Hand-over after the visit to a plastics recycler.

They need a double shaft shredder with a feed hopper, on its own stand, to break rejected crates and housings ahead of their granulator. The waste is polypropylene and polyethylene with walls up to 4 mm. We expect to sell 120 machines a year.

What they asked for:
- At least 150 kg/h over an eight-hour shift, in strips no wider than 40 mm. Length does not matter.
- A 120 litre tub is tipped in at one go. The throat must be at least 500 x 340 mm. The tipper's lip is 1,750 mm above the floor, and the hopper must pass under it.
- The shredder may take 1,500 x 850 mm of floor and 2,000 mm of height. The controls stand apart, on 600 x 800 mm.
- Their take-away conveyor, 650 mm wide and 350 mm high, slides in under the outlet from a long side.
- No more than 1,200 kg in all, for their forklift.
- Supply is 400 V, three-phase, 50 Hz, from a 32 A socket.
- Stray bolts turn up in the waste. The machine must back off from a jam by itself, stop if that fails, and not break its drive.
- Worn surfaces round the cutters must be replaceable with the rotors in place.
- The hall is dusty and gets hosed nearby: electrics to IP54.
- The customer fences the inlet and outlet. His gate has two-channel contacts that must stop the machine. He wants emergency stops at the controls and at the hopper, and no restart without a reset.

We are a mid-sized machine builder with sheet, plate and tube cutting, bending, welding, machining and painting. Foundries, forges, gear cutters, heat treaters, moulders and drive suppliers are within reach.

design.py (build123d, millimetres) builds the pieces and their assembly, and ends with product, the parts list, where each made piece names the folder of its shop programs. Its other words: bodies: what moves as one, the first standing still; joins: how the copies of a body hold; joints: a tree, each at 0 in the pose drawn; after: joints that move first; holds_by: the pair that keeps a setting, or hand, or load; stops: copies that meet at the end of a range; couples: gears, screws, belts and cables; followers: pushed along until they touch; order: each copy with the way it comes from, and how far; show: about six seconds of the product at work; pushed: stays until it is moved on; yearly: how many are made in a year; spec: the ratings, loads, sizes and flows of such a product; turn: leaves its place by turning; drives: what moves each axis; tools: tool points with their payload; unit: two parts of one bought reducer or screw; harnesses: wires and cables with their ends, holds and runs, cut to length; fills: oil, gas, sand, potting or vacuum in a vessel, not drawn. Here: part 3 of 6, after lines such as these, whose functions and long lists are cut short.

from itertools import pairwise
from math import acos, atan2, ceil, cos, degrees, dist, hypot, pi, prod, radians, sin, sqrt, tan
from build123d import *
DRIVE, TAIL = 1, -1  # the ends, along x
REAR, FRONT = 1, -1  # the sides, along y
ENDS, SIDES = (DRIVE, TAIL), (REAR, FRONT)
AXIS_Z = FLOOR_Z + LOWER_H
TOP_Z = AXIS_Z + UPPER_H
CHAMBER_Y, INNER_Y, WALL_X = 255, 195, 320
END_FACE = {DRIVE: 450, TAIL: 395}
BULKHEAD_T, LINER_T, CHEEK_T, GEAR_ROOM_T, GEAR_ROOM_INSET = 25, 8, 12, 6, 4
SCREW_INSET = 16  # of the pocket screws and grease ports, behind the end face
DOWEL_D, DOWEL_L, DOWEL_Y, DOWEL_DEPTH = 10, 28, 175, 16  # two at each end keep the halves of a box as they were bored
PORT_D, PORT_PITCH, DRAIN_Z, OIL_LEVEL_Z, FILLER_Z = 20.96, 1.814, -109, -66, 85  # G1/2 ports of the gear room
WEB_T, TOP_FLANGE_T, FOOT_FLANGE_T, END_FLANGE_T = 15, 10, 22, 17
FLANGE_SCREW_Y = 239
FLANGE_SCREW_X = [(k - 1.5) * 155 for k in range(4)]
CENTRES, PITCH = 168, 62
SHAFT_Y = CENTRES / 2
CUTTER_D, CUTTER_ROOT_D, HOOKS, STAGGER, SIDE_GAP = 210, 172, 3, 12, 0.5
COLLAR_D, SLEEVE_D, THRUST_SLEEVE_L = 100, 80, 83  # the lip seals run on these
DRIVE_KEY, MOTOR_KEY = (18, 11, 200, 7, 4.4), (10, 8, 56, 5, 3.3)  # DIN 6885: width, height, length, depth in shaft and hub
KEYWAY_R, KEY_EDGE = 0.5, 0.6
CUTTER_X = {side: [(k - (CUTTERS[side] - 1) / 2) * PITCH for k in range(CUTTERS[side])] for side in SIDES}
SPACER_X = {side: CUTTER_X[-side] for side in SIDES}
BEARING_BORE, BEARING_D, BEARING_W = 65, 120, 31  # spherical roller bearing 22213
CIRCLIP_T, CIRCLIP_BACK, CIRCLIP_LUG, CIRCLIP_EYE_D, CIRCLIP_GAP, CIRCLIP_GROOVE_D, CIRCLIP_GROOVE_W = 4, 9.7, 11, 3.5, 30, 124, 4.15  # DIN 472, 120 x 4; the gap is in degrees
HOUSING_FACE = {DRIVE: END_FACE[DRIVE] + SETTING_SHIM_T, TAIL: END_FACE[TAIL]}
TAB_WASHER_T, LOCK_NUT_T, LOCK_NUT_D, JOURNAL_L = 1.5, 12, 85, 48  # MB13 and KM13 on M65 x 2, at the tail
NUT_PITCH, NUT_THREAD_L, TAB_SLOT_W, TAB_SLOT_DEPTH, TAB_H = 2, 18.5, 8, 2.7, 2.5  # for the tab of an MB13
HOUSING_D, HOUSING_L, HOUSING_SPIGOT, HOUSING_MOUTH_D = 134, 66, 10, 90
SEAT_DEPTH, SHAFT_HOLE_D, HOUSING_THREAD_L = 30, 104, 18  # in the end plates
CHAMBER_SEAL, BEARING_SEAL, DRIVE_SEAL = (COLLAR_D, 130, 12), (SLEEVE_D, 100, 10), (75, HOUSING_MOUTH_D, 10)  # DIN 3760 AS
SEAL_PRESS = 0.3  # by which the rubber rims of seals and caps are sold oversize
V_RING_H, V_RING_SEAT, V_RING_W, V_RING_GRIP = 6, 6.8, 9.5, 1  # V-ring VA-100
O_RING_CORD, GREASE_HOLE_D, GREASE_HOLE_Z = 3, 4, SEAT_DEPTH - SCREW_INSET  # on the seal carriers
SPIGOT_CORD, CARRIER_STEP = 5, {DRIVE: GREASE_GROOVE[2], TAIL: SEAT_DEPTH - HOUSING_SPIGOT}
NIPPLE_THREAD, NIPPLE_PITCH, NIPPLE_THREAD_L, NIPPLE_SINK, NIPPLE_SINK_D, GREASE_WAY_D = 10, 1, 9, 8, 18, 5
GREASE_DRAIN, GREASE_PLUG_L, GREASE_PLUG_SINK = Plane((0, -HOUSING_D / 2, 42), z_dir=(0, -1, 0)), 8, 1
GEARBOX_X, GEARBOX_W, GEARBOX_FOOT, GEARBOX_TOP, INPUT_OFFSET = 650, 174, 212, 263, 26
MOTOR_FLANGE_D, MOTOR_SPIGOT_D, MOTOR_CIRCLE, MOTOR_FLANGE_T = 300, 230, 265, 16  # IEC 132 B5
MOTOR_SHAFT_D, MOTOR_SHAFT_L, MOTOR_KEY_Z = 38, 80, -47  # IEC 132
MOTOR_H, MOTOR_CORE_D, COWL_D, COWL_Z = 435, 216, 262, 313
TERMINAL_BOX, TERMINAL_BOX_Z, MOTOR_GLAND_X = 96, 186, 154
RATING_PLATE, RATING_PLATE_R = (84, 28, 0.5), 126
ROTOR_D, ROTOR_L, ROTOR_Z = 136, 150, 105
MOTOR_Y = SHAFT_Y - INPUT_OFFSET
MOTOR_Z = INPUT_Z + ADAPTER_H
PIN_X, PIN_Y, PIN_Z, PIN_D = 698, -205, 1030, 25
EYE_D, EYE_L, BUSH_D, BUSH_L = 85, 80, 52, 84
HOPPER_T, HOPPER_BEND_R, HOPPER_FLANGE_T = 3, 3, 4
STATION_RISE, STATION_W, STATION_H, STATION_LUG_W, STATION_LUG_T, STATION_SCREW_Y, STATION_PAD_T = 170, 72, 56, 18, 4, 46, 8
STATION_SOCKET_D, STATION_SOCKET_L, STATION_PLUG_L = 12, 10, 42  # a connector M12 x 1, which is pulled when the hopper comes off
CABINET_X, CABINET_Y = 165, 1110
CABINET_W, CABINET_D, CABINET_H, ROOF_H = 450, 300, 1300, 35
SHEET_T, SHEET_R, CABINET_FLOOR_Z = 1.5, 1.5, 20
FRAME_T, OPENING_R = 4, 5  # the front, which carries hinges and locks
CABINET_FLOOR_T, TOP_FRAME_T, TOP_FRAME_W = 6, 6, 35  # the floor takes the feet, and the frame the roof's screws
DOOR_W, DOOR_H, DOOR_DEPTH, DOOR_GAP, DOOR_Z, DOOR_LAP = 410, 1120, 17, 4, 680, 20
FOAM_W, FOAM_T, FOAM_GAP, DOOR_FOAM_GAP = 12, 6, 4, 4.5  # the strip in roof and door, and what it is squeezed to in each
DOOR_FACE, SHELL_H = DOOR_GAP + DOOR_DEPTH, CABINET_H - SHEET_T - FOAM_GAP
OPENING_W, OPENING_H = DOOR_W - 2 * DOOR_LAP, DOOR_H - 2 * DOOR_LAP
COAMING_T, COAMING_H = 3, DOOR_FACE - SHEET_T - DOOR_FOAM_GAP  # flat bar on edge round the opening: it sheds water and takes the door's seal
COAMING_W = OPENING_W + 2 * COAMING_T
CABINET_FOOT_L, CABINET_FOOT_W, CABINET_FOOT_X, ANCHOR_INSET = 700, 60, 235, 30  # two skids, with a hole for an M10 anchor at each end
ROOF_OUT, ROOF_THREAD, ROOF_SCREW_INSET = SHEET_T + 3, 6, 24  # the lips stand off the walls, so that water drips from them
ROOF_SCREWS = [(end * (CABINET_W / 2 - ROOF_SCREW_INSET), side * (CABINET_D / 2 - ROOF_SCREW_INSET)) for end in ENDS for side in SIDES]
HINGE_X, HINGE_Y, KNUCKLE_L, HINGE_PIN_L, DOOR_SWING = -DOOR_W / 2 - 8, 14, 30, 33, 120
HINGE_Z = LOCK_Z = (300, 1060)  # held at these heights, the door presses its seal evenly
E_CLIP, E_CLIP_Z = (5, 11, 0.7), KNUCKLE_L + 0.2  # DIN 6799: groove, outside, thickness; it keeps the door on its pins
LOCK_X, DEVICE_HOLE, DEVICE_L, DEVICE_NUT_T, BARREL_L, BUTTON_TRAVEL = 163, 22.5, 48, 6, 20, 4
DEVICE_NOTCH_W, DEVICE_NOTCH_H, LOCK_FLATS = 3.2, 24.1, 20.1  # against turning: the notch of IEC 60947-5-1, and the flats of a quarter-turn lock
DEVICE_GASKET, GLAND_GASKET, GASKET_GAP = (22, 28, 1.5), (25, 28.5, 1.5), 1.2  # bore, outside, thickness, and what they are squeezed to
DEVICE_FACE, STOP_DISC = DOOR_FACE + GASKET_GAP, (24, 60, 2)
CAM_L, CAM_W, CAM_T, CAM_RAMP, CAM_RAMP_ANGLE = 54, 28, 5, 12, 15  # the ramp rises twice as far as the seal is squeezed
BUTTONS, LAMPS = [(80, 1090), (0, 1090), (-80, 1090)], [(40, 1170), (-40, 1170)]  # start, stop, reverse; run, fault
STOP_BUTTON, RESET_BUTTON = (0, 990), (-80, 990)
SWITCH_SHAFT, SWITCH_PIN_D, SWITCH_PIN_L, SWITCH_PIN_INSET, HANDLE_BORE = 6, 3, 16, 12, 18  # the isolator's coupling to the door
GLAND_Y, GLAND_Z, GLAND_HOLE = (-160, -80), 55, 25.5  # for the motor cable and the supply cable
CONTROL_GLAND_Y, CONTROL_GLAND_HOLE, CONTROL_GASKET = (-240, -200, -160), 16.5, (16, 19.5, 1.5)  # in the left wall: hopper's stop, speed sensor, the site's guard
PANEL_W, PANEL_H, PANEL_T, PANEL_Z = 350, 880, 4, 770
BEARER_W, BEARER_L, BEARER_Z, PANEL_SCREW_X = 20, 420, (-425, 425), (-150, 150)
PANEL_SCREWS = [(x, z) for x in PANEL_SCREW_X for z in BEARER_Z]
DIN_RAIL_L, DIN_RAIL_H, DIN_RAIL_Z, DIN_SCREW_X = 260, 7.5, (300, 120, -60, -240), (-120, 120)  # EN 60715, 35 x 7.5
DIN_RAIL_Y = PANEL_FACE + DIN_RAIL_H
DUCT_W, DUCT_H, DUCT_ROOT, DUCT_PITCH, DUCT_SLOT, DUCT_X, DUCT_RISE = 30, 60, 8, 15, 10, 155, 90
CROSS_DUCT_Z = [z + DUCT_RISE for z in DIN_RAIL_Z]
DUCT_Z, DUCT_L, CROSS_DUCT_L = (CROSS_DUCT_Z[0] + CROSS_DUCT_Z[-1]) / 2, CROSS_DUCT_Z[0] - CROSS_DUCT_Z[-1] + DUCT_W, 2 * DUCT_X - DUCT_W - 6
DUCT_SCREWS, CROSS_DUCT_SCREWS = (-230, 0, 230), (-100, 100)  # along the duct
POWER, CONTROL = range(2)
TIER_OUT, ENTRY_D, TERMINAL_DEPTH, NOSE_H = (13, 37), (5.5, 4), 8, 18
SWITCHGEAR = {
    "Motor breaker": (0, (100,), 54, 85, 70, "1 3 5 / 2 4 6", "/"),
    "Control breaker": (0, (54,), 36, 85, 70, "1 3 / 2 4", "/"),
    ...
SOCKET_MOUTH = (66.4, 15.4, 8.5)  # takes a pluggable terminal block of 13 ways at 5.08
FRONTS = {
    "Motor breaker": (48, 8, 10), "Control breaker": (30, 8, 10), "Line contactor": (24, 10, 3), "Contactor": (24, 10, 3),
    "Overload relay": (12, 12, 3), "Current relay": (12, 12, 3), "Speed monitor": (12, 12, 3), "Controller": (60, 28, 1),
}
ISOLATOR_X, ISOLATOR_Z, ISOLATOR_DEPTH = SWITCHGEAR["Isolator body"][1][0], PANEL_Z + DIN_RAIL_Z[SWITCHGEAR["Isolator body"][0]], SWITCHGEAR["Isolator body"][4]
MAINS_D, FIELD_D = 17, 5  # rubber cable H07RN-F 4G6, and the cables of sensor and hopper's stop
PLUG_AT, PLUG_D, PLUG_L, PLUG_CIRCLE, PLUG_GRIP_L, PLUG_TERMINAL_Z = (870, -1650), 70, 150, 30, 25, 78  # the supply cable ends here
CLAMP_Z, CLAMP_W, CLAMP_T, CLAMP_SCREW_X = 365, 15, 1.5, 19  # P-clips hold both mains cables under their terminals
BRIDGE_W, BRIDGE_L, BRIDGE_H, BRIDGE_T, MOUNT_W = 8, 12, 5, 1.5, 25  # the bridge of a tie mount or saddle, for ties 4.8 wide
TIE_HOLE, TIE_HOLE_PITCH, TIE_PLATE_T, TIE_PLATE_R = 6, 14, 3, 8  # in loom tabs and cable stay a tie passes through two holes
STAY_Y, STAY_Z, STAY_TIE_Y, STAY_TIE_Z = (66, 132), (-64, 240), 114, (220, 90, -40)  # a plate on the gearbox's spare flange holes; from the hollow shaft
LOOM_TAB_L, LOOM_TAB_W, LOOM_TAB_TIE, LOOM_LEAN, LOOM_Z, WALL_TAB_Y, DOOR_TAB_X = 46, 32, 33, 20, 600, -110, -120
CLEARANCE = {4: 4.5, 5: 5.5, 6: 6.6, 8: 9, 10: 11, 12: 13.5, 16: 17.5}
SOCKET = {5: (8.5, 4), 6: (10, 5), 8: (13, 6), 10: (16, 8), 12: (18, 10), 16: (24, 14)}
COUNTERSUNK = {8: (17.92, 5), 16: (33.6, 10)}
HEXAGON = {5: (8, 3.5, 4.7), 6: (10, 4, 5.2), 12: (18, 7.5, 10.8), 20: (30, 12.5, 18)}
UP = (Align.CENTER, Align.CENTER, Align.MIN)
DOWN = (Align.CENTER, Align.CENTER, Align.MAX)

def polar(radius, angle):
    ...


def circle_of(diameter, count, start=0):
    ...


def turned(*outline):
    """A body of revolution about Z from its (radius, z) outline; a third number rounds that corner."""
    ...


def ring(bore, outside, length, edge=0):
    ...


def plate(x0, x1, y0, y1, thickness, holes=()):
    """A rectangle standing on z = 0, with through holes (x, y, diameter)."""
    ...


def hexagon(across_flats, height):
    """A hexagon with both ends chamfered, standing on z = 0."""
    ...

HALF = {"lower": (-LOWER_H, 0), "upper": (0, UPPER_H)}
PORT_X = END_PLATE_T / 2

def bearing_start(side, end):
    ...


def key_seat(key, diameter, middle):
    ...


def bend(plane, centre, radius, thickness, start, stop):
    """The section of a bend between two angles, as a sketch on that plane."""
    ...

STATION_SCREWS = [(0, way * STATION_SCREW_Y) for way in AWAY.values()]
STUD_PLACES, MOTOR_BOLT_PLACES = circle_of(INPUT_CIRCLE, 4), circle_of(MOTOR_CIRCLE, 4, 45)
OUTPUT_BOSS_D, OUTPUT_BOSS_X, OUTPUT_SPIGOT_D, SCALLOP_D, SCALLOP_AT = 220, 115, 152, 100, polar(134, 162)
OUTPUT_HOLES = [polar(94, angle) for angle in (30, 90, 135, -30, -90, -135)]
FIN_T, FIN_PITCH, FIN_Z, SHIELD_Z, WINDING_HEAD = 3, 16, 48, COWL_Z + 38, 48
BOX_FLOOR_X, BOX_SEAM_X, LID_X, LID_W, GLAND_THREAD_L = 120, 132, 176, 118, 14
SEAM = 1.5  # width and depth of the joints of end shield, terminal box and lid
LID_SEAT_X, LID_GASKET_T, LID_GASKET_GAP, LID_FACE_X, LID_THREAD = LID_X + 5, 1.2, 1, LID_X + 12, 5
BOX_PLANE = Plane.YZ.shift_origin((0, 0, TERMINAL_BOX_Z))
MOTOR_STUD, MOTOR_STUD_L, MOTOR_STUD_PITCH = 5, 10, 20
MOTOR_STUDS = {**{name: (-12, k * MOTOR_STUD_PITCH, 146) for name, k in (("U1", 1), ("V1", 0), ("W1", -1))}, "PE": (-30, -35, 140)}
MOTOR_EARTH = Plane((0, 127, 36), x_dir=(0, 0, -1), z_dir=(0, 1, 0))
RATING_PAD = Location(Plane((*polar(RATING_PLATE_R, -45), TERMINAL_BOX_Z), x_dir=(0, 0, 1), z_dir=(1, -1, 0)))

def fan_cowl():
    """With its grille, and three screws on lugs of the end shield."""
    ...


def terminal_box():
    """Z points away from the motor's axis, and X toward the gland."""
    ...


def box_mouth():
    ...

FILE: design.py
def terminal_room():
    """The air in the terminal box, round the earth stud's boss and a board whose three links connect the winding in delta."""
    *phases, earth = MOTOR_STUDS.values()
    middle, seat = phases[1][0] - MOTOR_STUD_PITCH / 2, phases[1][2]
    far_row = [(x - MOTOR_STUD_PITCH, y, z) for x, y, z in phases]
    with BuildPart() as part:
        with BuildSketch(Plane.XY.offset(BOX_FLOOR_X)):
            add(box_mouth())
        extrude(amount=LID_SEAT_X - BOX_FLOOR_X)
        with Locations((middle, 0, BOX_FLOOR_X)):
            Box(36, 56, seat - 2 - BOX_FLOOR_X, align=UP, mode=Mode.SUBTRACT)
        with Locations(*[(middle, y, z) for _, y, z in phases]):
            Box(MOTOR_STUD_PITCH + 10, 10, 2, align=DOWN, mode=Mode.SUBTRACT)
        with Locations(earth):
            Cylinder(12 / 2, earth[2] - BOX_FLOOR_X, align=DOWN, mode=Mode.SUBTRACT)
        with Locations(*phases, *far_row, earth):
            Cylinder(MOTOR_STUD / 2, MOTOR_STUD_L, align=UP, mode=Mode.SUBTRACT)
        with Locations(*far_row):
            add(hexagon(*HEXAGON[MOTOR_STUD][::2]), mode=Mode.SUBTRACT)
    return part.part


def motor_room():
    """The air in the frame: round the bearing hubs and winding heads, and the stator's bore."""
    wall, gap = MOTOR_CORE_D / 2 - 8, ROTOR_D / 2 + 0.4
    low, high = (
        [(0, face), (20.05, face), (20.05, face + way * 36), (52, face + way * 36), (52, face + way * 12), (wall, face + way * 12), (wall, core),
         (wall - 4, core), (wall - 4, core - way * WINDING_HEAD, 10), (gap + 4, core - way * WINDING_HEAD, 10), (gap + 4, core), (gap, core)]
        for way, face, core in ((1, 0, ROTOR_Z), (-1, SHIELD_Z, ROTOR_Z + ROTOR_L))
    )
    return turned(*low, *reversed(high))


def make_motor_case():
    """Its flange bears on z = 0; the terminal box faces +X."""
    flange, core, tips = MOTOR_FLANGE_D / 2, MOTOR_CORE_D / 2, COWL_D / 2 - 1
    with BuildPart() as part:
        # four banks of parallel fins, each round a wide rib that takes a screw of each end shield
        with BuildSketch(Plane.XY.offset(FIN_Z)):
            with PolarLocations(0, 4):
                with Locations(*[(core, way * (26 + FIN_PITCH * k)) for way in (-1, 1) for k in range(4)]):
                    Rectangle(68, FIN_T)
        extrude(amount=COWL_Z)
        add(turned((0, FIN_Z), (core + 6, FIN_Z), (tips, FIN_Z + 18, 10), (tips, COWL_Z - 3, 10), (core, COWL_Z + 20), (0, COWL_Z + 20)), mode=Mode.INTERSECT)
        for wide, top in ((26, FIN_Z), (20, COWL_Z + 25)):
            with BuildSketch(Plane.XY.offset(MOTOR_FLANGE_T)):
                with PolarLocations(MOTOR_EARTH.origin.Y - 15, 4):
                    RectangleRounded(30, wide, 3)
            extrude(amount=top - MOTOR_FLANGE_T)
        with Locations((0, 0, FIN_Z)):  # the seam between each rib and the end shield's lug
            add(ring(2 * (MOTOR_EARTH.origin.Y - SEAM), COWL_D, SEAM), mode=Mode.SUBTRACT)
        # flange, frame and end shields
        add(turned(
            (0, 0), (100, 0), (100, -4), (MOTOR_SPIGOT_D / 2 - 0.01, -4), (MOTOR_SPIGOT_D / 2 - 0.01, 0), (flange - 1, 0), (flange, 1),
            (flange, MOTOR_FLANGE_T, 3), (119, MOTOR_FLANGE_T, 3), (119, FIN_Z, 3), (core, FIN_Z), (core, SHIELD_Z, 10), (0, SHIELD_Z),
        ))
        add(fan_cowl())
        # boss for the eye bolt, and the pad of the rating plate
        with Locations(Plane((0, -core, TERMINAL_BOX_Z), z_dir=(0, -1, 0))):
            add(turned((5, -2), (15, -2), (14, 33, 3), (5, 33)))
        with BuildSketch(RATING_PAD):
            RectangleRounded(RATING_PLATE[0] + 4, RATING_PLATE[1] + 8, 3)
        extrude(amount=core - RATING_PLATE_R - 4)
        with Locations(BOX_PLANE):
            add(terminal_box())
            add(terminal_room(), mode=Mode.SUBTRACT)
        add(motor_room(), mode=Mode.SUBTRACT)
        with Locations(Location((MOTOR_GLAND_X, TERMINAL_BOX / 2, TERMINAL_BOX_Z), (90, 0, 0))):
            Hole(25 / 2, GLAND_THREAD_L)
        with Locations(MOTOR_EARTH):
            Cylinder(6 / 2, 12, align=DOWN, mode=Mode.SUBTRACT)
        with Locations(*MOTOR_BOLT_PLACES):
            Hole(14.5 / 2, MOTOR_FLANGE_T)
    return part.part


def make_rating_plate():
    with BuildPart() as part:
        with BuildSketch():
            RectangleRounded(*RATING_PLATE[:2], 2)
        extrude(amount=RATING_PLATE[2])
    return part.part


def make_motor_shaft():
    """Shaft 38 x 80 below z = 0, the rotor, and the fan under the cowl."""
    fan = COWL_Z + 42
    with BuildPart() as part:
        add(turned((0, -MOTOR_SHAFT_L), (MOTOR_SHAFT_D / 2 - 1, -MOTOR_SHAFT_L), (MOTOR_SHAFT_D / 2, 1 - MOTOR_SHAFT_L), (MOTOR_SHAFT_D / 2, 0),
                   (20, 0), (20, fan), (28, fan), (28, fan + 8), (100, fan + 8), (100, fan + 12), (28, fan + 12), (28, fan + 55), (0, fan + 55)))
        with Locations((0, 0, ROTOR_Z)):
            Cylinder(ROTOR_D / 2, ROTOR_L, align=UP)
        with Locations((0, 0, fan + 12)):
            with PolarLocations(62, 7):
                Box(72, 3, 40, align=UP)
        add(key_seat(MOTOR_KEY, MOTOR_SHAFT_D, MOTOR_KEY_Z), mode=Mode.SUBTRACT)
    return part.part


# ---------------------------------------------------------------- standard parts


def socket_head(diameter, height, key):
    with BuildPart() as part:
        Cylinder(diameter / 2, height, align=UP)
        chamfer(part.edges().sort_by(Axis.Z)[-1], 0.09 * height)
        with BuildSketch(Plane.XY.offset(height)):
            RegularPolygon(key / 2, 6, major_radius=False)
        extrude(amount=-0.55 * height, mode=Mode.SUBTRACT)
    return part.part


def shank(thread, length):
    return turned((0, -length), (thread / 2 - 0.6, -length), (thread / 2, 0.6 - length), (thread / 2, 0), (0, 0))


def cap_screw(thread, length):  # ISO 4762
    with BuildPart() as part:
        add(socket_head(SOCKET[thread][0], thread, SOCKET[thread][1]))
        add(shank(thread, length))
    return part.part


def countersunk_screw(thread, length):  # ISO 10642
    head, key = COUNTERSUNK[thread]
    with BuildPart() as part:
        add(shank(thread, length))
        Cone(thread / 2, head / 2, (head - thread) / 2, align=DOWN)
        with BuildSketch():
            RegularPolygon(key / 2, 6, major_radius=False)
        extrude(amount=-0.44 * thread, mode=Mode.SUBTRACT)
    return part.part


def hex_bolt(thread, length):  # ISO 4017
    with BuildPart() as part:
        add(hexagon(*HEXAGON[thread][:2]))
        add(shank(thread, length))
    return part.part


def set_screw(thread, length):  # ISO 4026
    with BuildPart() as part:
        add(shank(thread, length))
        with BuildSketch():
            RegularPolygon(thread / 4, 6, major_radius=False)
        extrude(amount=-0.78 * thread, mode=Mode.SUBTRACT)
    return part.part


def pan_screw(thread, length):  # ISO 7045
    with BuildPart() as part:
        Cylinder(thread, 0.75 * thread, align=UP)
        fillet(part.edges().sort_by(Axis.Z)[-1], 0.4 * thread)
        with Locations((0, 0, 0.75 * thread)):
            Box(thread, 0.8, thread, mode=Mode.SUBTRACT)
            Box(0.8, thread, thread, mode=Mode.SUBTRACT)
        add(shank(thread, length))
    return part.part


def nut(thread, across_flats, height):
    with BuildPart() as part:
        add(hexagon(across_flats, height))
        Hole(thread / 2)
    return part.part


def hex_nut(thread):  # ISO 4032
    return nut(thread, HEXAGON[thread][0], HEXAGON[thread][2])


def self_locking_nut(thread):  # DIN 980 V, all metal
    across_flats, shoulder = HEXAGON[thread][0], 0.8 * thread
    with BuildPart() as part:
        add(hexagon(across_flats, shoulder))
        with Locations((0, 0, shoulder)):
            Cone(across_flats / 2 - 0.5, thread / 2 + 1, thread - shoulder, align=UP)
        Hole(thread / 2)
    return part.part


def parallel_key(key):  # DIN 6885 A
    with BuildPart() as part:
        with BuildSketch():
            SlotOverall(key[2], key[0])
        extrude(amount=key[1])
        chamfer(part.edges().filter_by(Plane.XY), KEY_EDGE)
    return part.part


def lip_seal(bore, outside, width):  # DIN 3760 AS, open toward +Z, with a dust lip at its back
    lip, rim = bore / 2, (outside + SEAL_PRESS) / 2
    return turned(
        (lip, 0), (rim, 0), (rim, width), (rim - 2, width), (rim - 2, 2.5), (lip + 3, 2.5), (lip + 3, width - 1), (lip, width - 1), (lip, width - 3),
        (lip + 1, width - 5), (lip + 1, 1.5), (lip, 0.5),
    )


def make_v_ring():  # stretched onto the rotor: it is drawn into its seat, and its lip a few tenths into the face on which it presses
    seat = COLLAR_D / 2
    bore, rim = seat - V_RING_GRIP, seat + V_RING_H
    return turned((bore, 0), (rim - 2, 0), (rim, V_RING_SEAT - 1), (seat + 1.5, V_RING_SEAT - 1), (rim, V_RING_W - 1), (rim - 0.5, V_RING_W), (bore, V_RING_SEAT))


def o_ring(groove_d, seat_d):  # stretched a little, and squeezed by a fifth between the groove's floor and the seat
    with BuildPart() as part:
        Torus((groove_d + seat_d) / 4, O_RING_CORD / 2)
    return part.part


def make_spigot_o_ring():
    with BuildPart() as part:
        Torus((BEARING_D + SPIGOT_CORD) / 2, SPIGOT_CORD / 2)
    return part.part


def make_end_cap():  # a steel cup whose thin rubber coat takes the press; it is drawn as one rubber piece
    rim, width = (HOUSING_MOUTH_D + SEAL_PRESS) / 2, DRIVE_SEAL[2]
    return turned((rim - 2.5, 0), (rim, 0), (rim, width - 0.5), (rim - 0.5, width), (0, width), (0, width - 2.5), (rim - 2.5, width - 2.5))


def make_bearing_inner_ring():  # with the envelope of its two rows of rollers
    bore, width = BEARING_BORE / 2, BEARING_W
    return turned((bore + 1, 0), (40, 0), (40, 3), (52, 3), (54, 12), (54, width - 12), (52, width - 3), (40, width - 3), (40, width), (bore + 1, width), (bore, width - 1), (bore, 1))


def make_bearing_outer_ring():
    rim, width = BEARING_D / 2, BEARING_W
    return turned((52.05, 0), (rim - 1, 0), (rim, 1), (rim, width - 1), (rim - 1, width), (52.05, width), (52.05, width - 3), (54.05, width - 12), (54.05, 12), (52.05, 3))


def make_circlip():  # DIN 472, as it sits in its groove; it tapers from its back toward the two lugs
    rim, offset = CIRCLIP_GROOVE_D / 2, CIRCLIP_BACK / 4
    with BuildPart() as part:
        with BuildSketch():
            Circle(rim)
            with Locations((offset, 0)):
                Circle(rim - CIRCLIP_BACK + offset, mode=Mode.SUBTRACT)
            Polygon((0, 0), polar(2 * rim, -CIRCLIP_GAP / 2), polar(2 * rim, CIRCLIP_GAP / 2), align=None, mode=Mode.SUBTRACT)
            with PolarLocations(rim - CIRCLIP_LUG / 2 - 1, 2, -CIRCLIP_GAP / 2, CIRCLIP_GAP, endpoint=True):
                Circle(CIRCLIP_LUG / 2 - 1)
                Circle(CIRCLIP_EYE_D / 2, mode=Mode.SUBTRACT)
        extrude(amount=CIRCLIP_T)
    return part.part


def make_lock_nut():
    with BuildPart() as part:
        add(ring(BEARING_BORE, LOCK_NUT_D, LOCK_NUT_T, 0.8))
        with PolarLocations(LOCK_NUT_D / 2, 4):
            Box(6, 7, LOCK_NUT_T, align=UP, mode=Mode.SUBTRACT)
    return part.part


def make_tab_washer():  # of its outer tabs only the one that is bent into the nut is drawn
    with BuildPart() as part:
        add(ring(BEARING_BORE + 0.2, LOCK_NUT_D, TAB_WASHER_T))
        with Locations((0, BEARING_BORE / 2)):
            Box(TAB_SLOT_W - 0.2, 2 * TAB_H, TAB_WASHER_T, align=UP)
        with Locations((LOCK_NUT_D / 2 - 2, 0)):
            Box(TAB_WASHER_T, 6.5, 7, align=UP)
    return part.part


def make_torque_bush():  # rubber between two steel sleeves; it is drawn as one rubber piece
    bore, rim, step = PIN_D / 2, BUSH_D / 2, (BUSH_L - EYE_L) / 2 + 2
    return turned((bore, 0), (bore + 5, 0), (bore + 5, step), (rim, step), (rim, BUSH_L - step), (bore + 5, BUSH_L - step), (bore + 5, BUSH_L), (bore, BUSH_L))


def make_grease_nipple():  # DIN 3405 A, M10 x 1
    with BuildPart() as part:
        add(hexagon(11, 3.5))
        Cylinder(4.5, 6.5, align=UP)
        add(shank(10, 6.5))
        with Locations((0, 0, 6.5)):
            CounterSinkHole(1.25, 3.5, counter_sink_angle=120)
    return part.part


def make_grease_plug():  # DIN 906, M10 x 1; its taper is left off
    with BuildPart() as part:
        add(shank(NIPPLE_THREAD, GREASE_PLUG_L))
        with BuildSketch():
            RegularPolygon(NIPPLE_THREAD / 4, 6, major_radius=False)
        extrude(amount=-GREASE_PLUG_L / 2, mode=Mode.SUBTRACT)
    return part.part


def make_screw_plug():  # DIN 908, G1/2
    with BuildPart() as part:
        add(socket_head(26, 4, 10))
        add(shank(PORT_D, 14))
    return part.part


def make_sight_glass():  # G1/2; the oil stands at its middle, where the teeth of both gears dip in
    with BuildPart() as part:
        add(hexagon(27, 8))
        add(shank(PORT_D, 10))
        with Locations((0, 0, 8)):
            Hole(16 / 2, 1.5)
        with Locations((0, 0, 4)):
            Cylinder(14 / 2, 14, align=DOWN, mode=Mode.SUBTRACT)
    return part.part


def make_breather_plug():  # G1/2; it closes the filler
    with BuildPart() as part:
        add(hexagon(27, 7))
        add(shank(PORT_D, 10))
        add(turned((0, 7), (8, 7), (8, 12), (12, 12), (12, 17), (10, 19), (0, 19)))
        with Locations((0, 0, 11)):
            Cylinder(8 / 2, 21, align=DOWN, mode=Mode.SUBTRACT)
        with Locations(Location((0, 0, 9.5), (0, 90, 0))):
            Hole(2 / 2)
    return part.part


def make_dowel():  # ISO 2338
    with BuildPart() as part:
        Cylinder(DOWEL_D / 2, DOWEL_L, align=UP)
        chamfer(part.edges().filter_by(GeomType.CIRCLE), 0.5)
    return part.part


def make_cable_gland():  # M25 x 1.5
    with BuildPart() as part:
        add(hexagon(29, 6))
        add(turned((0, -10), (12.5, -10), (12.5, 10), (15, 10), (15, 22), (11, 28), (0, 28)))
        Hole(MAINS_D / 2)
    return part.part


def make_control_gland():  # M16 x 1.5
    with BuildPart() as part:
        add(hexagon(20, 3.5))
        add(turned((0, -8), (8, -8), (8, 5.5), (10.5, 5.5), (10.5, 19), (7.5, 25), (0, 25)))
        Hole(FIELD_D / 2)
    return part.part


def make_blanking_plug():  # M16 x 1.5
    with BuildPart() as part:
        add(hexagon(20, 3.5))
        add(shank(16, 8))
    return part.part


# ---------------------------------------------------------------- control cabinet

BEND_OUT = SHEET_R + SHEET_T
BEND_RELIEF, LIP_RELIEF = BEND_OUT + 0.5, SHEET_T + 0.3  # how far bends and lips stop short of a corner


def tray(width, height, depth):
    """A sheet with its face on z = 0 and four lips folded down."""
    with BuildPart() as part:
        Box(width - 2 * BEND_OUT, height - 2 * BEND_OUT, SHEET_T, align=DOWN)
        for turn, along, out in ((0, width, height), (90, height, width), (180, width, height), (270, height, width)):
            section = Plane.YZ.rotated((0, 0, turn))
            extrude(bend(section, (out / 2 - BEND_OUT, -BEND_OUT), SHEET_R, SHEET_T, 0, 90), amount=along / 2 - BEND_RELIEF, both=True)
            with BuildSketch(section):
                with Locations((out / 2, -BEND_OUT)):
                    Rectangle(SHEET_T, depth - BEND_OUT, align=Align.MAX)
            extrude(amount=along / 2 - LIP_RELIEF, both=True)
    return part.part


def make_cabinet_shell():
    """Back and both sides, open toward +Y."""
    with BuildPart() as part:
        with BuildSketch(Plane.XY.offset(CABINET_FLOOR_Z)):
            RectangleRounded(CABINET_W, 2 * CABINET_D, BEND_OUT)
            RectangleRounded(CABINET_W - 2 * SHEET_T, 2 * (CABINET_D - SHEET_T), SHEET_R, mode=Mode.SUBTRACT)
            with Locations((0, -FRAME_T)):
                Rectangle(2 * CABINET_W, 2 * CABINET_D, align=(Align.CENTER, Align.MIN), mode=Mode.SUBTRACT)
        extrude(amount=SHELL_H - CABINET_FLOOR_Z)
        with Locations(*[Location((CABINET_W / 2, y, GLAND_Z), (0, 90, 0)) for y in GLAND_Y]):
            Hole(GLAND_HOLE / 2, 2 * SHEET_T)
        with Locations(*[Location((-CABINET_W / 2, y, GLAND_Z), (0, -90, 0)) for y in CONTROL_GLAND_Y]):
            Hole(CONTROL_GLAND_HOLE / 2, 2 * SHEET_T)
    return part.part


def make_cabinet_front():
    with BuildPart() as part:
        with BuildSketch():
            with Locations((0, CABINET_FLOOR_Z)):
                Rectangle(CABINET_W, SHELL_H - CABINET_FLOOR_Z, align=(Align.CENTER, Align.MIN))
            with Locations((0, DOOR_Z)):
                RectangleRounded(OPENING_W, OPENING_H, OPENING_R, mode=Mode.SUBTRACT)
        extrude(amount=FRAME_T)
    return part.part


def coaming(length):
    return plate(-length / 2, length / 2, -COAMING_T / 2, COAMING_T / 2, COAMING_H)


def make_coaming_upright():
    return coaming(OPENING_H)


def make_coaming_crossbar():
    return coaming(COAMING_W)


def between_walls():
    """The cabinet's inside seen from above, about the middle of its outside."""
    with BuildSketch() as sketch:
        with Locations((0, (SHEET_T - FRAME_T) / 2)):
            RectangleRounded(CABINET_W - 2 * SHEET_T, CABINET_D - SHEET_T - FRAME_T, SHEET_R)
    return sketch.sketch


def make_cabinet_floor():
    with BuildPart() as part:
        extrude(between_walls(), amount=CABINET_FLOOR_T)
    return part.part


def make_top_frame():  # flush with the walls' upper edge, and tapped for the roof's screws
    with BuildPart() as part:
        extrude(between_walls(), amount=TOP_FRAME_T)
        with BuildSketch():
            RectangleRounded(CABINET_W - 2 * TOP_FRAME_W, CABINET_D - 2 * TOP_FRAME_W, OPENING_R)
        extrude(amount=TOP_FRAME_T, mode=Mode.SUBTRACT)
        with Locations(*ROOF_SCREWS):
            Hole(ROOF_THREAD / 2)
    return part.part


ANCHORS = [(0, side * (CABINET_FOOT_L / 2 - ANCHOR_INSET), CLEARANCE[10]) for side in SIDES]


def make_cabinet_foot():
    return plate(-CABINET_FOOT_W / 2, CABINET_FOOT_W / 2, -CABINET_FOOT_L / 2, CABINET_FOOT_L / 2, CABINET_FLOOR_Z, ANCHORS)


def make_cabinet_roof():
    with BuildPart() as part:
        add(tray(CABINET_W + 2 * ROOF_OUT, CABINET_D + 2 * ROOF_OUT, ROOF_H))
        with Locations(*ROOF_SCREWS):
            Hole(CLEARANCE[ROOF_THREAD] / 2)
    return part.part


CONTROLS = [*BUTTONS, *LAMPS, STOP_BUTTON, RESET_BUTTON, (ISOLATOR_X, ISOLATOR_Z)]
LOCKS = [(LOCK_X, z) for z in LOCK_Z]
DOOR_DEVICES = [(-x, z - DOOR_Z) for x, z in (*CONTROLS, *LOCKS)]


def door_holes():
    with BuildSketch() as sketch:
        with BuildSketch(mode=Mode.PRIVATE) as lock:
            Circle(DEVICE_HOLE / 2)
            Rectangle(LOCK_FLATS, LOCK_FLATS, mode=Mode.INTERSECT)
        with Locations(*DOOR_DEVICES[len(CONTROLS):]):
            add(lock.sketch)
        with Locations(*DOOR_DEVICES[:len(CONTROLS)]):
            Circle(DEVICE_HOLE / 2)
            Rectangle(DEVICE_NOTCH_W, DEVICE_NOTCH_H - DEVICE_HOLE / 2, align=(Align.CENTER, Align.MIN))
    return sketch.sketch


def make_cabinet_door():  # seen by the operator, so that its X runs against the machine's; eight 22.5 holes for the controls
    with BuildPart() as part:
        add(tray(DOOR_W, DOOR_H, DOOR_DEPTH))
        extrude(door_holes(), amount=-SHEET_T, mode=Mode.SUBTRACT)
    return part.part


def foam_frame(width, height):
    with BuildPart() as part:
        with BuildSketch():
            Rectangle(width, height)
            Rectangle(width - 2 * FOAM_W, height - 2 * FOAM_W, mode=Mode.SUBTRACT)
        extrude(amount=FOAM_T)
    return part.part


def make_door_seal():  # stuck into the door, inside its open corners; the coaming sinks a quarter of the way in
    return foam_frame(OPENING_W + COAMING_T + FOAM_W, OPENING_H + COAMING_T + FOAM_W)


def make_roof_seal():  # stuck into the roof; it covers the seam between walls and top frame
    return foam_frame(CABINET_W, CABINET_D)


RAIL_SCREWS = [
    *[(x, z) for z in DIN_RAIL_Z for x in DIN_SCREW_X], *[(end * DUCT_X, DUCT_Z + z) for end in ENDS for z in DUCT_SCREWS], *[(x, z) for z in CROSS_DUCT_Z for x in CROSS_DUCT_SCREWS],
]
CLAMP_X = [SWITCHGEAR["Terminal"][1][k] - 5 for k in (4, 1)]  # the motor cable and the supply cable rise to the middle of their four terminals
CLAMP_SCREWS = [(x - CLAMP_SCREW_X, CLAMP_Z - PANEL_Z) for x in CLAMP_X]
PANEL_THREADS = [(-x, z, thread) for thread, places in ((4, RAIL_SCREWS), (6, CLAMP_SCREWS)) for x, z in places]  # as the operator sees them


def make_mounting_plate():
    holes = [(x, z, CLEARANCE[6]) for x, z in PANEL_SCREWS] + PANEL_THREADS
    return plate(-PANEL_W / 2, PANEL_W / 2, -PANEL_H / 2, PANEL_H / 2, PANEL_T, holes)


def make_plate_bearer():
    return plate(-BEARER_L / 2, BEARER_L / 2, -BEARER_W / 2, BEARER_W / 2, BEARER_W, [(x, 0, 6) for x in PANEL_SCREW_X])


def make_earth_stud():
    return turned((0, 0), (8, 0), (8, 3), (3, 3), (3, 15), (0, 15))


def tie_bridge(foot_w):
    """Stands on z = 0; the cable lies on it along Y, and the tie passes under it."""
    with BuildPart() as part:
        with BuildSketch():
            RectangleRounded(foot_w, MOUNT_W, 2)
        extrude(amount=BRIDGE_T)
        with BuildSketch(Plane.YZ) as arch:
            Rectangle(BRIDGE_L, BRIDGE_H, align=(Align.CENTER, Align.MIN))
            fillet(arch.vertices().group_by(Axis.Y)[-1], BRIDGE_T)
        extrude(amount=BRIDGE_W / 2, both=True)
        Box(BRIDGE_W + 4 * BRIDGE_T, BRIDGE_L - 2 * BRIDGE_T, BRIDGE_H - BRIDGE_T, align=UP, mode=Mode.SUBTRACT)
    return part.part


def make_tie_mount():
    return tie_bridge(MOUNT_W)


def make_cable_saddle():
    return tie_bridge(BRIDGE_W)


def make_loom_tab():
    """Welded by its edge x = 0 to the cabinet's wall or door."""
    with BuildPart() as part:
        with BuildSketch() as sketch:
            Rectangle(LOOM_TAB_L, LOOM_TAB_W, align=(Align.MIN, Align.CENTER))
            fillet(sketch.vertices().group_by(Axis.X)[-1], TIE_PLATE_R)
            with Locations((LOOM_TAB_TIE, 0)):
                with PolarLocations(TIE_HOLE_PITCH / 2, 2, LOOM_LEAN):
                    Circle(TIE_HOLE / 2, mode=Mode.SUBTRACT)
        extrude(amount=TIE_PLATE_T)
    return part.part


STAY_SCREWS = OUTPUT_HOLES[::3]

def make_cable_stay():
    """Leads the sensor's cable and the stand's bond down the gearbox, clear of the shaft, whose axis is the origin."""
    with BuildPart() as part:
        with BuildSketch():
            with Locations((STAY_Y[0], STAY_Z[0])):
                RectangleRounded(STAY_Y[1] - STAY_Y[0], STAY_Z[1] - STAY_Z[0], TIE_PLATE_R, align=Align.MIN)
            Circle(OUTPUT_SPIGOT_D / 2 + 2, mode=Mode.SUBTRACT)
            with Locations(*STAY_SCREWS):
                Circle(CLEARANCE[12] / 2, mode=Mode.SUBTRACT)
            with Locations(*[(STAY_TIE_Y + side * TIE_HOLE_PITCH / 2, z) for z in STAY_TIE_Z for side in SIDES]):
                Circle(TIE_HOLE / 2, mode=Mode.SUBTRACT)
        extrude(amount=TIE_PLATE_T)
    return part.part


def make_cable_clamp():
    """P-clip DIN 3016 on z = 0, round a cable along Y. Its rubber lining is drawn in one with the band"""
    rim = MAINS_D / 2 + CLAMP_T
    with BuildPart() as part:
        with BuildSketch(Plane.XZ):
            Rectangle(CLAMP_SCREW_X + CLAMP_W / 2, CLAMP_T, align=Align.MIN)
            with Locations((0, rim)):
                Circle(rim)
                Circle(MAINS_D / 2, mode=Mode.SUBTRACT)
        extrude(amount=CLAMP_W / 2, both=True)
        with Locations((CLAMP_SCREW_X, 0)):
            Hole(CLEARANCE[6] / 2)
    return part.part


def make_mains_plug():
    """The cable enters through the cord grip at z = 0; the pins stand in the shroud at the far end. Handle and insert are drawn in one"""
    rim, floor, grip = PLUG_D / 2, PLUG_L - 45, MAINS_D / 2
    with BuildPart() as part:
        add(turned((9, 0), (17, 0), (20, 25), (27, 35), (29, floor - 12), (rim, floor - 10), (rim, floor), (28.5, floor), (28.5, PLUG_L),
                   (26, PLUG_L), (26, floor), (0, floor), (0, floor - 15), (24, floor - 15), (22, 38), (9, PLUG_GRIP_L), (9, 20), (grip, 18), (grip, 8), (9, 6)))
        with Locations(*[(x, y, PLUG_TERMINAL_Z) for x, y in circle_of(PLUG_CIRCLE, 4)]):
            Cylinder(3, PLUG_L - 3 - PLUG_TERMINAL_Z, align=UP)
    return part.part


def make_hinge_pin_half():
    """Weld-on hinge about Z; the lug stops the other half's leaf when the door is open."""
    with BuildPart() as part:
        Cylinder(6, KNUCKLE_L, align=DOWN)
        with Locations((0, -HINGE_Y / 2)):
            Box(6, HINGE_Y, KNUCKLE_L, align=DOWN)
        with Locations(Rot(0, 0, DOOR_SWING) * Pos(4, 5, 0)):
            Box(7.6, 4, 24)
        Cylinder(6.2, KNUCKLE_L, align=UP, mode=Mode.SUBTRACT)
        Cylinder(2.97, HINGE_PIN_L, align=UP)
        with Locations((0, 0, E_CLIP_Z)):
            add(ring(*E_CLIP[:2], E_CLIP[2] + 0.05), mode=Mode.SUBTRACT)
    return part.part


def make_hinge_door_half():
    with BuildPart() as part:
        Cylinder(6, KNUCKLE_L, align=UP)
        Box(-HINGE_X - DOOR_W / 2, 6, KNUCKLE_L, align=(Align.MIN, Align.CENTER, Align.MIN))
        Hole(3)
    return part.part


def make_hinge_clip():
    with BuildPart() as part:
        add(ring(*E_CLIP))
        Box(E_CLIP[1], 0.85 * E_CLIP[0], E_CLIP[2], align=(Align.MIN, Align.CENTER, Align.MIN), mode=Mode.SUBTRACT)
    return part.part


def bezel(outside, height, reach, bore):
    """The fixed part of a 22 device: it bears on z = 0 and its M22 barrel passes through the sheet."""
    return turned((bore / 2, -reach), (11, -reach), (11, 0), (outside / 2, 0), (outside / 2, height - 1), (outside / 2 - 1, height), (bore / 2, height))


LOCK_REACH = DEVICE_FACE + FRAME_T


def make_lock_housing():
    with BuildPart() as part:
        add(bezel(28, 4, LOCK_REACH - 0.1, 14))
        with BuildSketch():
            Circle(DEVICE_HOLE)
            Rectangle(LOCK_FLATS - 0.1, LOCK_FLATS - 0.1, mode=Mode.SUBTRACT)
        extrude(amount=-LOCK_REACH, mode=Mode.SUBTRACT)
    return part.part


def make_lock_insert():
    with BuildPart() as part:
        add(turned((0, -LOCK_REACH), (6.96, -LOCK_REACH), (6.96, 4.05), (9, 4.05), (9, 6), (0, 6)))
        Box(8, 8, 12, align=UP)
        Box(8.5, 8.5, LOCK_REACH + CAM_T - 0.2, align=DOWN)
        with Locations((0, 0, -LOCK_REACH - CAM_T)):
            Hole(3, 14)
    return part.part


def make_lock_cam():
    rise = CAM_RAMP * tan(radians(CAM_RAMP_ANGLE))
    with BuildPart() as part:
        with BuildSketch(Plane.XY.offset(-rise)) as tongue:
            with Locations(((CAM_W - CAM_L) / 2, 0)):
                SlotOverall(CAM_L, CAM_W)
        extrude(amount=rise - CAM_T)
        extrude(tongue.sketch, amount=rise, taper=90 - CAM_RAMP_ANGLE)  # the ramp draws the door onto its seal
        Cylinder(CAM_W / 2 - 1, CAM_T, align=DOWN)
        Box(8.6, 8.6, CAM_T, align=DOWN, mode=Mode.SUBTRACT)
    return part.part


def device_key():
    """On a barrel, where it lies in the notch of the door."""
    with BuildPart() as part:
        with BuildSketch(Plane.XY.offset(-GASKET_GAP)):
            Rectangle(DEVICE_NOTCH_W - 0.2, DEVICE_NOTCH_H - DEVICE_HOLE / 2 - 0.35, align=(Align.CENTER, Align.MIN))
        extrude(amount=0.1 - SHEET_T)
    return part.part


def device_terminals(count):
    return circle_of(12, count, 180 / count)


def device_body(terminals, *head):
    """A one-piece 22 device with the outline of its head: it bears on z = 0, a nut holds its M22 barrel, and the cores enter at the back."""
    with BuildPart() as part:
        add(turned((0, -DEVICE_L), (10, -DEVICE_L), (10, -BARREL_L), (11, -BARREL_L), (11, 0), (14.5, 0), *head))
        add(device_key())
        with Locations(*[(x, y, -DEVICE_L) for x, y in device_terminals(terminals)]):
            Hole(3 / 2, TERMINAL_DEPTH)
    return part.part


def button_bezel(terminals):
    """Guides the plunger, whose foot works the contacts."""
    with BuildPart() as part:
        add(device_body(terminals, (14.5, 11), (13.5, 12), (11, 12), (11, 8 - BUTTON_TRAVEL), (4, 8 - BUTTON_TRAVEL), (4, -BARREL_L), (0, -BARREL_L)))
        with Locations((0, 0, -BARREL_L)):
            Cylinder(7, BUTTON_TRAVEL + 3, align=DOWN, mode=Mode.SUBTRACT)
    return part.part


def make_emergency_stop_bezel():  # with the yellow disc that sets the mushroom off
    with BuildPart() as part:
        add(button_bezel(4))
        add(ring(*STOP_DISC))
    return part.part


STATION_SOCKET = Plane((STATION_W / 2, 0, -STATION_H / 2), x_dir=(0, 1, 0), z_dir=(1, 0, 0))


def make_stop_station():  # an emergency stop in its box, whose lid is z = 0
    with BuildPart() as part:
        with BuildSketch(Plane.XY.offset(-STATION_H)):
            RectangleRounded(STATION_W, STATION_W, 6)
        extrude(amount=STATION_H)
        fillet(part.edges().group_by(Axis.Z)[-1], 3)
        Hole(9, BARREL_L + 2 * BUTTON_TRAVEL)
        add(make_emergency_stop_bezel())
        with BuildSketch(Plane.XY.offset(-STATION_H)):
            SlotCenterToCenter(2 * STATION_SCREW_Y, STATION_LUG_W, rotation=90)
            with Locations(*STATION_SCREWS):
                Circle(CLEARANCE[6] / 2, mode=Mode.SUBTRACT)
        extrude(amount=STATION_LUG_T)
        with Locations(STATION_SOCKET):
            Cylinder(STATION_SOCKET_D / 2, STATION_SOCKET_L, align=UP)
    return part.part


def make_station_plug():  # screws over the socket from z = 0; the cable is moulded into its far end
    bore, cable, length = STATION_SOCKET_D / 2, FIELD_D / 2, STATION_PLUG_L
    return turned((bore, 0), (bore + 1.5, 0), (bore + 1.5, length - 12), (cable + 1.5, length), (0, length), (0, STATION_SOCKET_L + 1), (bore, STATION_SOCKET_L + 1))


def button(*head):
    """The plunger of a button, with the outline of what stands above its bezel."""
    return turned((0, -BARREL_L - 2), (6, -BARREL_L - 2), (6, -BARREL_L), (3.96, -BARREL_L), (3.96, 8), (10.9, 8), *head)


def make_button_cap():
    return button((10.9, 13), (10, 14), (0, 14))


def make_stop_mushroom():
    return button((10.9, 20), (20, 20), (20, 32, 8), (0, 32))


def make_pilot_lamp():
    return device_body(2, (14.5, 6), (12, 7), (11, 15, 5), (0, 15))


def keyhole(slot_w):
    """Passes the isolator's shaft and its cross pin."""
    with BuildSketch() as sketch:
        Circle(SWITCH_SHAFT - 1)
        Rectangle(HANDLE_BORE + 0.4, slot_w)
    return sketch.sketch


def make_isolator_plate():
    """The door's interlock: the shaft's cross pin passes the keyhole in the barrel's floor only while the isolator is off."""
    with BuildPart() as part:
        with BuildSketch():
            RectangleRounded(64, 64, 6)
        extrude(amount=6)
        Cylinder(11, BARREL_L, align=DOWN)
        add(device_key())
        Hole(HANDLE_BORE / 2, BARREL_L - 4)
        with Locations((0, 0, 3)):
            Cylinder(12, 2.1, mode=Mode.SUBTRACT)
        extrude(keyhole(SWITCH_PIN_D + 1), amount=-BARREL_L, mode=Mode.SUBTRACT)
    return part.part


def make_isolator_knob():
    """Its forked stem turns the cross pin."""
    stem, foot = HANDLE_BORE / 2 - 0.04, 4.05 - BARREL_L
    with BuildPart() as part:
        add(turned((0, foot), (stem, foot), (stem, 2), (11.5, 2), (11.5, 4), (stem, 4), (stem, 6.05), (25, 6.05), (24, 14, 2), (0, 14)))
        extrude(keyhole(SWITCH_PIN_D + 0.1), amount=foot, mode=Mode.SUBTRACT)
        with BuildSketch(Plane.XY.offset(14)):
            SlotOverall(46, 12)
        extrude(amount=18)
        with Locations(Location((10, 0, 23), (90, 0, 0))):  # for a padlock
            Hole(7 / 2)
    return part.part


def make_isolator_body():
    with BuildPart() as part:
        add(rail_device("Isolator body"))
        add(turned((0, 20), (12, 20), (12, ISOLATOR_DEPTH - 6), (8, ISOLATOR_DEPTH - 6), (8, ISOLATOR_DEPTH), (0, ISOLATOR_DEPTH)), mode=Mode.SUBTRACT)
    return part.part


def make_isolator_shaft():
    """The switch's cam drum, and the square shaft that reaches the handle on the door."""
    pin = DEVICE_FACE - SWITCH_PIN_INSET - DIN_RAIL_Y
    with BuildPart() as part:
        add(turned((0, 20.05), (11.96, 20.05), (11.96, ISOLATOR_DEPTH - 6.05), (7.96, ISOLATOR_DEPTH - 6.05), (7.96, ISOLATOR_DEPTH + 8), (0, ISOLATOR_DEPTH + 8)))
        with Locations((0, 0, ISOLATOR_DEPTH)):
            Box(SWITCH_SHAFT, SWITCH_SHAFT, pin + SWITCH_SHAFT - ISOLATOR_DEPTH, align=UP)
        chamfer(part.edges().group_by(Axis.Z)[-1], 1.5)
        with Locations(Location((0, 0, pin), (0, 90, 0))):
            Cylinder(SWITCH_PIN_D / 2, SWITCH_PIN_L)
    return part.part


def make_din_rail():
    with BuildPart() as part:
        with BuildSketch(Plane.YZ):
            Rectangle(27, DIN_RAIL_H, align=(Align.CENTER, Align.MIN))
            with Locations((0, DIN_RAIL_H - 0.5)):
                Rectangle(35, 1)
            with Locations((0, 1)):
                Rectangle(25, DIN_RAIL_H, align=(Align.CENTER, Align.MIN), mode=Mode.SUBTRACT)
        extrude(amount=DIN_RAIL_L / 2, both=True)
        with Locations(*[(x, 0) for x in DIN_SCREW_X]):
            Hole(5.2 / 2)
    return part.part


def slotted_duct(length, screws):
    """Along Y, with a slot at its middle."""
    side = DUCT_W / 2
    with BuildPart() as part:
        with BuildSketch(Plane.XZ):
            Polygon((0, 0), (side, 0), (side, DUCT_H - 2), (side + 0.6, DUCT_H - 2), (side + 0.6, DUCT_H), (side - 1.5, DUCT_H), (side - 1.5, 1), (0, 1), align=None)
            mirror(about=Plane.YZ)
        extrude(amount=length / 2, both=True)
        with Locations((0, 0, DUCT_ROOT)):
            with GridLocations(0, DUCT_PITCH, 1, 2 * (length // (2 * DUCT_PITCH)) - 1):
                Box(2 * DUCT_W, DUCT_SLOT, DUCT_H, align=UP, mode=Mode.SUBTRACT)
        with Locations(*[(0, y) for y in screws]):
            Hole(5 / 2)
    return part.part


def make_wiring_duct():
    """Upright; on its +X side the fingers are broken out where the cross ducts meet it."""
    with BuildPart() as part:
        add(slotted_duct(DUCT_L, DUCT_SCREWS))
        with Locations(*[(DUCT_W / 2, z - DUCT_Z, DUCT_ROOT) for z in CROSS_DUCT_Z]):
            Box(DUCT_W / 2, DUCT_W, DUCT_H, align=UP, mode=Mode.SUBTRACT)
    return part.part


def make_cross_duct():
    return slotted_duct(CROSS_DUCT_L, CROSS_DUCT_SCREWS)


def duct_cover(length):
    """Lies on z = 0; its barbs snap under the beads of the duct's fingers."""
    side = DUCT_W / 2
    with BuildPart() as part:
        with BuildSketch(Plane.XZ):
            Polygon((0, 0), (side + 0.6, 0), (side + 0.6, -2), (side, -2), (side + 0.8, -5), (side + 1.8, -5), (side + 1.8, 1.2), (0, 1.2), align=None)
            mirror(about=Plane.YZ)
        extrude(amount=length / 2, both=True)
    return part.part


def entries(name):
    """A rail device's terminals by their marks: the tier, the side (1 above, -1 below) and the mouth of the wire entry."""
    _, _, width, height, depth, *tiers = SWITCHGEAR[name]
    rows = [(tier, way, row.split()) for tier, both in enumerate(tiers) for way, row in zip((1, -1), both.split("/"))]
    return {
        mark: (tier, way, ((k + 0.5) * width / len(row) - width / 2, way * height / 2, min(TIER_OUT[tier], depth - NOSE_H - 4)))
        for tier, way, row in rows for k, mark in enumerate(row)
    }


def rail_device(name):
    """Clips over the rail, whose face is z = 0; each terminal has a wire entry, and a well for its screw."""
    _, _, width, height, depth, *_ = SWITCHGEAR[name]
    with BuildPart() as part:
        with BuildSketch(Plane.YZ):
            Rectangle(height, depth - NOSE_H, align=(Align.CENTER, Align.MIN))
            Rectangle(45, depth, align=(Align.CENTER, Align.MIN))
            clip = Polygon((17.5, 0), (17.5, -1), (16.9, -1), (17.9, -4), (19.5, -4), (19.5, 0), align=None)
            mirror(clip, about=Plane.YZ)
        extrude(amount=width / 2, both=True)
        for tier, way, (x, y, z) in entries(name).values():
            with Locations(Location((x, y, z), (90, 0, 0))):
                Hole(ENTRY_D[tier] / 2, TERMINAL_DEPTH)
            with Locations((x, y - way * 3.5, depth - NOSE_H)):
                Hole(ENTRY_D[CONTROL] / 2, 1.5)
        if name in FRONTS:
            with BuildSketch(Plane.XY.offset(depth)):
                RectangleRounded(*FRONTS[name][:2], 3)
            extrude(amount=FRONTS[name][2])
    return part.part


def make_door_socket():  # the panel's wires end in its screw terminals, and the door's loom plugs into its front
    with BuildPart() as part:
        add(rail_device("Door socket"))
        with Locations((0, 0, SWITCHGEAR["Door socket"][4])):
            Box(*SOCKET_MOUTH, align=DOWN, mode=Mode.SUBTRACT)
    return part.part


# ---------------------------------------------------------------- places


def pointing(point, way):
    """Z along that way, for what is round."""
    return Location(Plane(point, z_dir=way))


def axial(end, out, y=0, z=0):
    """Z along the shafts toward that end, so far out from the chamber's middle; Y up."""
    return Location(Plane((end * out, y, AXIS_Z + z), x_dir=(0, end, 0), z_dir=(end, 0, 0)))


def lateral(side, x, out, z=0):
    """Z toward that side, so far out from the chamber's middle; Y up."""
    return Location(Plane((x, side * out, AXIS_Z + z), x_dir=(-side, 0, 0), z_dir=(0, side, 0)))


def on_pin(x):
    return axial(DRIVE, x, PIN_Y, PIN_Z - AXIS_Z)


def on_motor(z, x=0, y=0):
    return Location((GEARBOX_X + x, MOTOR_Y + y, z))


def cabinet(x, y, z):
    return [CABINET_X + x, CABINET_Y + y, z]


def facing(x, y, z):
    """Z toward the cabinet's operator; Y up."""
    return Location(Plane(cabinet(x, y, z), x_dir=(-1, 0, 0), z_dir=(0, 1, 0)))


def on_door(place, y=DEVICE_FACE):
    return facing(place[0], y, place[1])


def in_cabinet_wall(y, z, inward=0):
    return Location(Plane(cabinet(CABINET_W / 2 - inward, y, z), x_dir=(0, 1, 0), z_dir=(1, 0, 0)))


def on_rail(name):
    rail, places = SWITCHGEAR[name][:2]
    return [facing(x, DIN_RAIL_Y, PANEL_Z + DIN_RAIL_Z[rail]) for x in places]


def copies(piece, places):
    return [place * piece for place in places]


def raised(seats, *washers):
    return [seat * Pos(0, 0, sum(thickness for _, _, thickness in washers)) for seat in seats]


CORNERS = [(side, end) for side in SIDES for end in ENDS]
FINGERS = [(side, x) for side in SIDES for x in SPACER_X[side]]
# The hooks lead by two steps for each pitch from the middle, so the spiral draws the work inward.
# One half of a rotor is a step ahead of the other, so that no two of its cutters strike together.
SPIRAL = [(side, x, round(2 * abs(x) / PITCH) - (x < 0)) for side in SIDES for x in CUTTER_X[side]]
VARIANTS = 60 // STAGGER
HOPPER_BOLTS = [(x, side * FLANGE_SCREW_Y) for side in SIDES for x in FLANGE_SCREW_X[::3]]
HOPPER_Z = TOP_Z + HOPPER_FLANGE_T
WEB_Y, CHEEK_Y = INNER_Y + WEB_T, CHAMBER_Y - CHEEK_T
CHEEK_X = {end: end * (WALL_X + BULKHEAD_T + END_FACE[end]) / 2 for end in ENDS}
MOTOR_GLAND = [GEARBOX_X + MOTOR_GLAND_X, MOTOR_Y + TERMINAL_BOX / 2, MOTOR_Z + TERMINAL_BOX_Z]
MOTOR_KEY_Y = MOTOR_Y + MOTOR_SHAFT_D / 2 - MOTOR_KEY[3]


def cutter_places(variant):
    return [axial(side, side * x, side * SHAFT_Y) * Rot(0, 0, 60 * (step // VARIANTS)) for side, x, step in SPIRAL if step % VARIANTS == variant]


def on_tail_box(side, half):
    """A front cheek stands on its head, so that its bevel too lies at the tail."""
    place = lateral(side, CHEEK_X[TAIL], CHEEK_Y)
    return place if side == REAR else place * Location((0, sum(HALF[half])), 180)


def in_port(z):
    return lateral(REAR, CHEEK_X[DRIVE] - PORT_X, CHAMBER_Y, z)


def at_housings(out, ends=ENDS):
    return [axial(end, HOUSING_FACE[end] + out, side * SHAFT_Y) for side in SIDES for end in ends]


def at_seats(out, ends=ENDS):
    return [axial(end, END_FACE[end] - SEAT_DEPTH + out, side * SHAFT_Y) for side in SIDES for end in ends]


def at_bulkheads(out):
    return [axial(end, WALL_X + out, side * SHAFT_Y) for side, end in CORNERS]


def under_end_plates(y, z):
    return [Location((end * (END_FACE[end] - SCREW_INSET), side * y, z)) for end in ENDS for side in SIDES]


def at_bearings(out, ends=ENDS):
    return [axial(end, bearing_start(side, end) + out, side * SHAFT_Y) for side in SIDES for end in ends]


def behind_door(x, z):
    """On the door's inside, with Z into the cabinet."""
    return facing(x, DOOR_FACE - SHEET_T, z) * Rot(0, 180, 0)
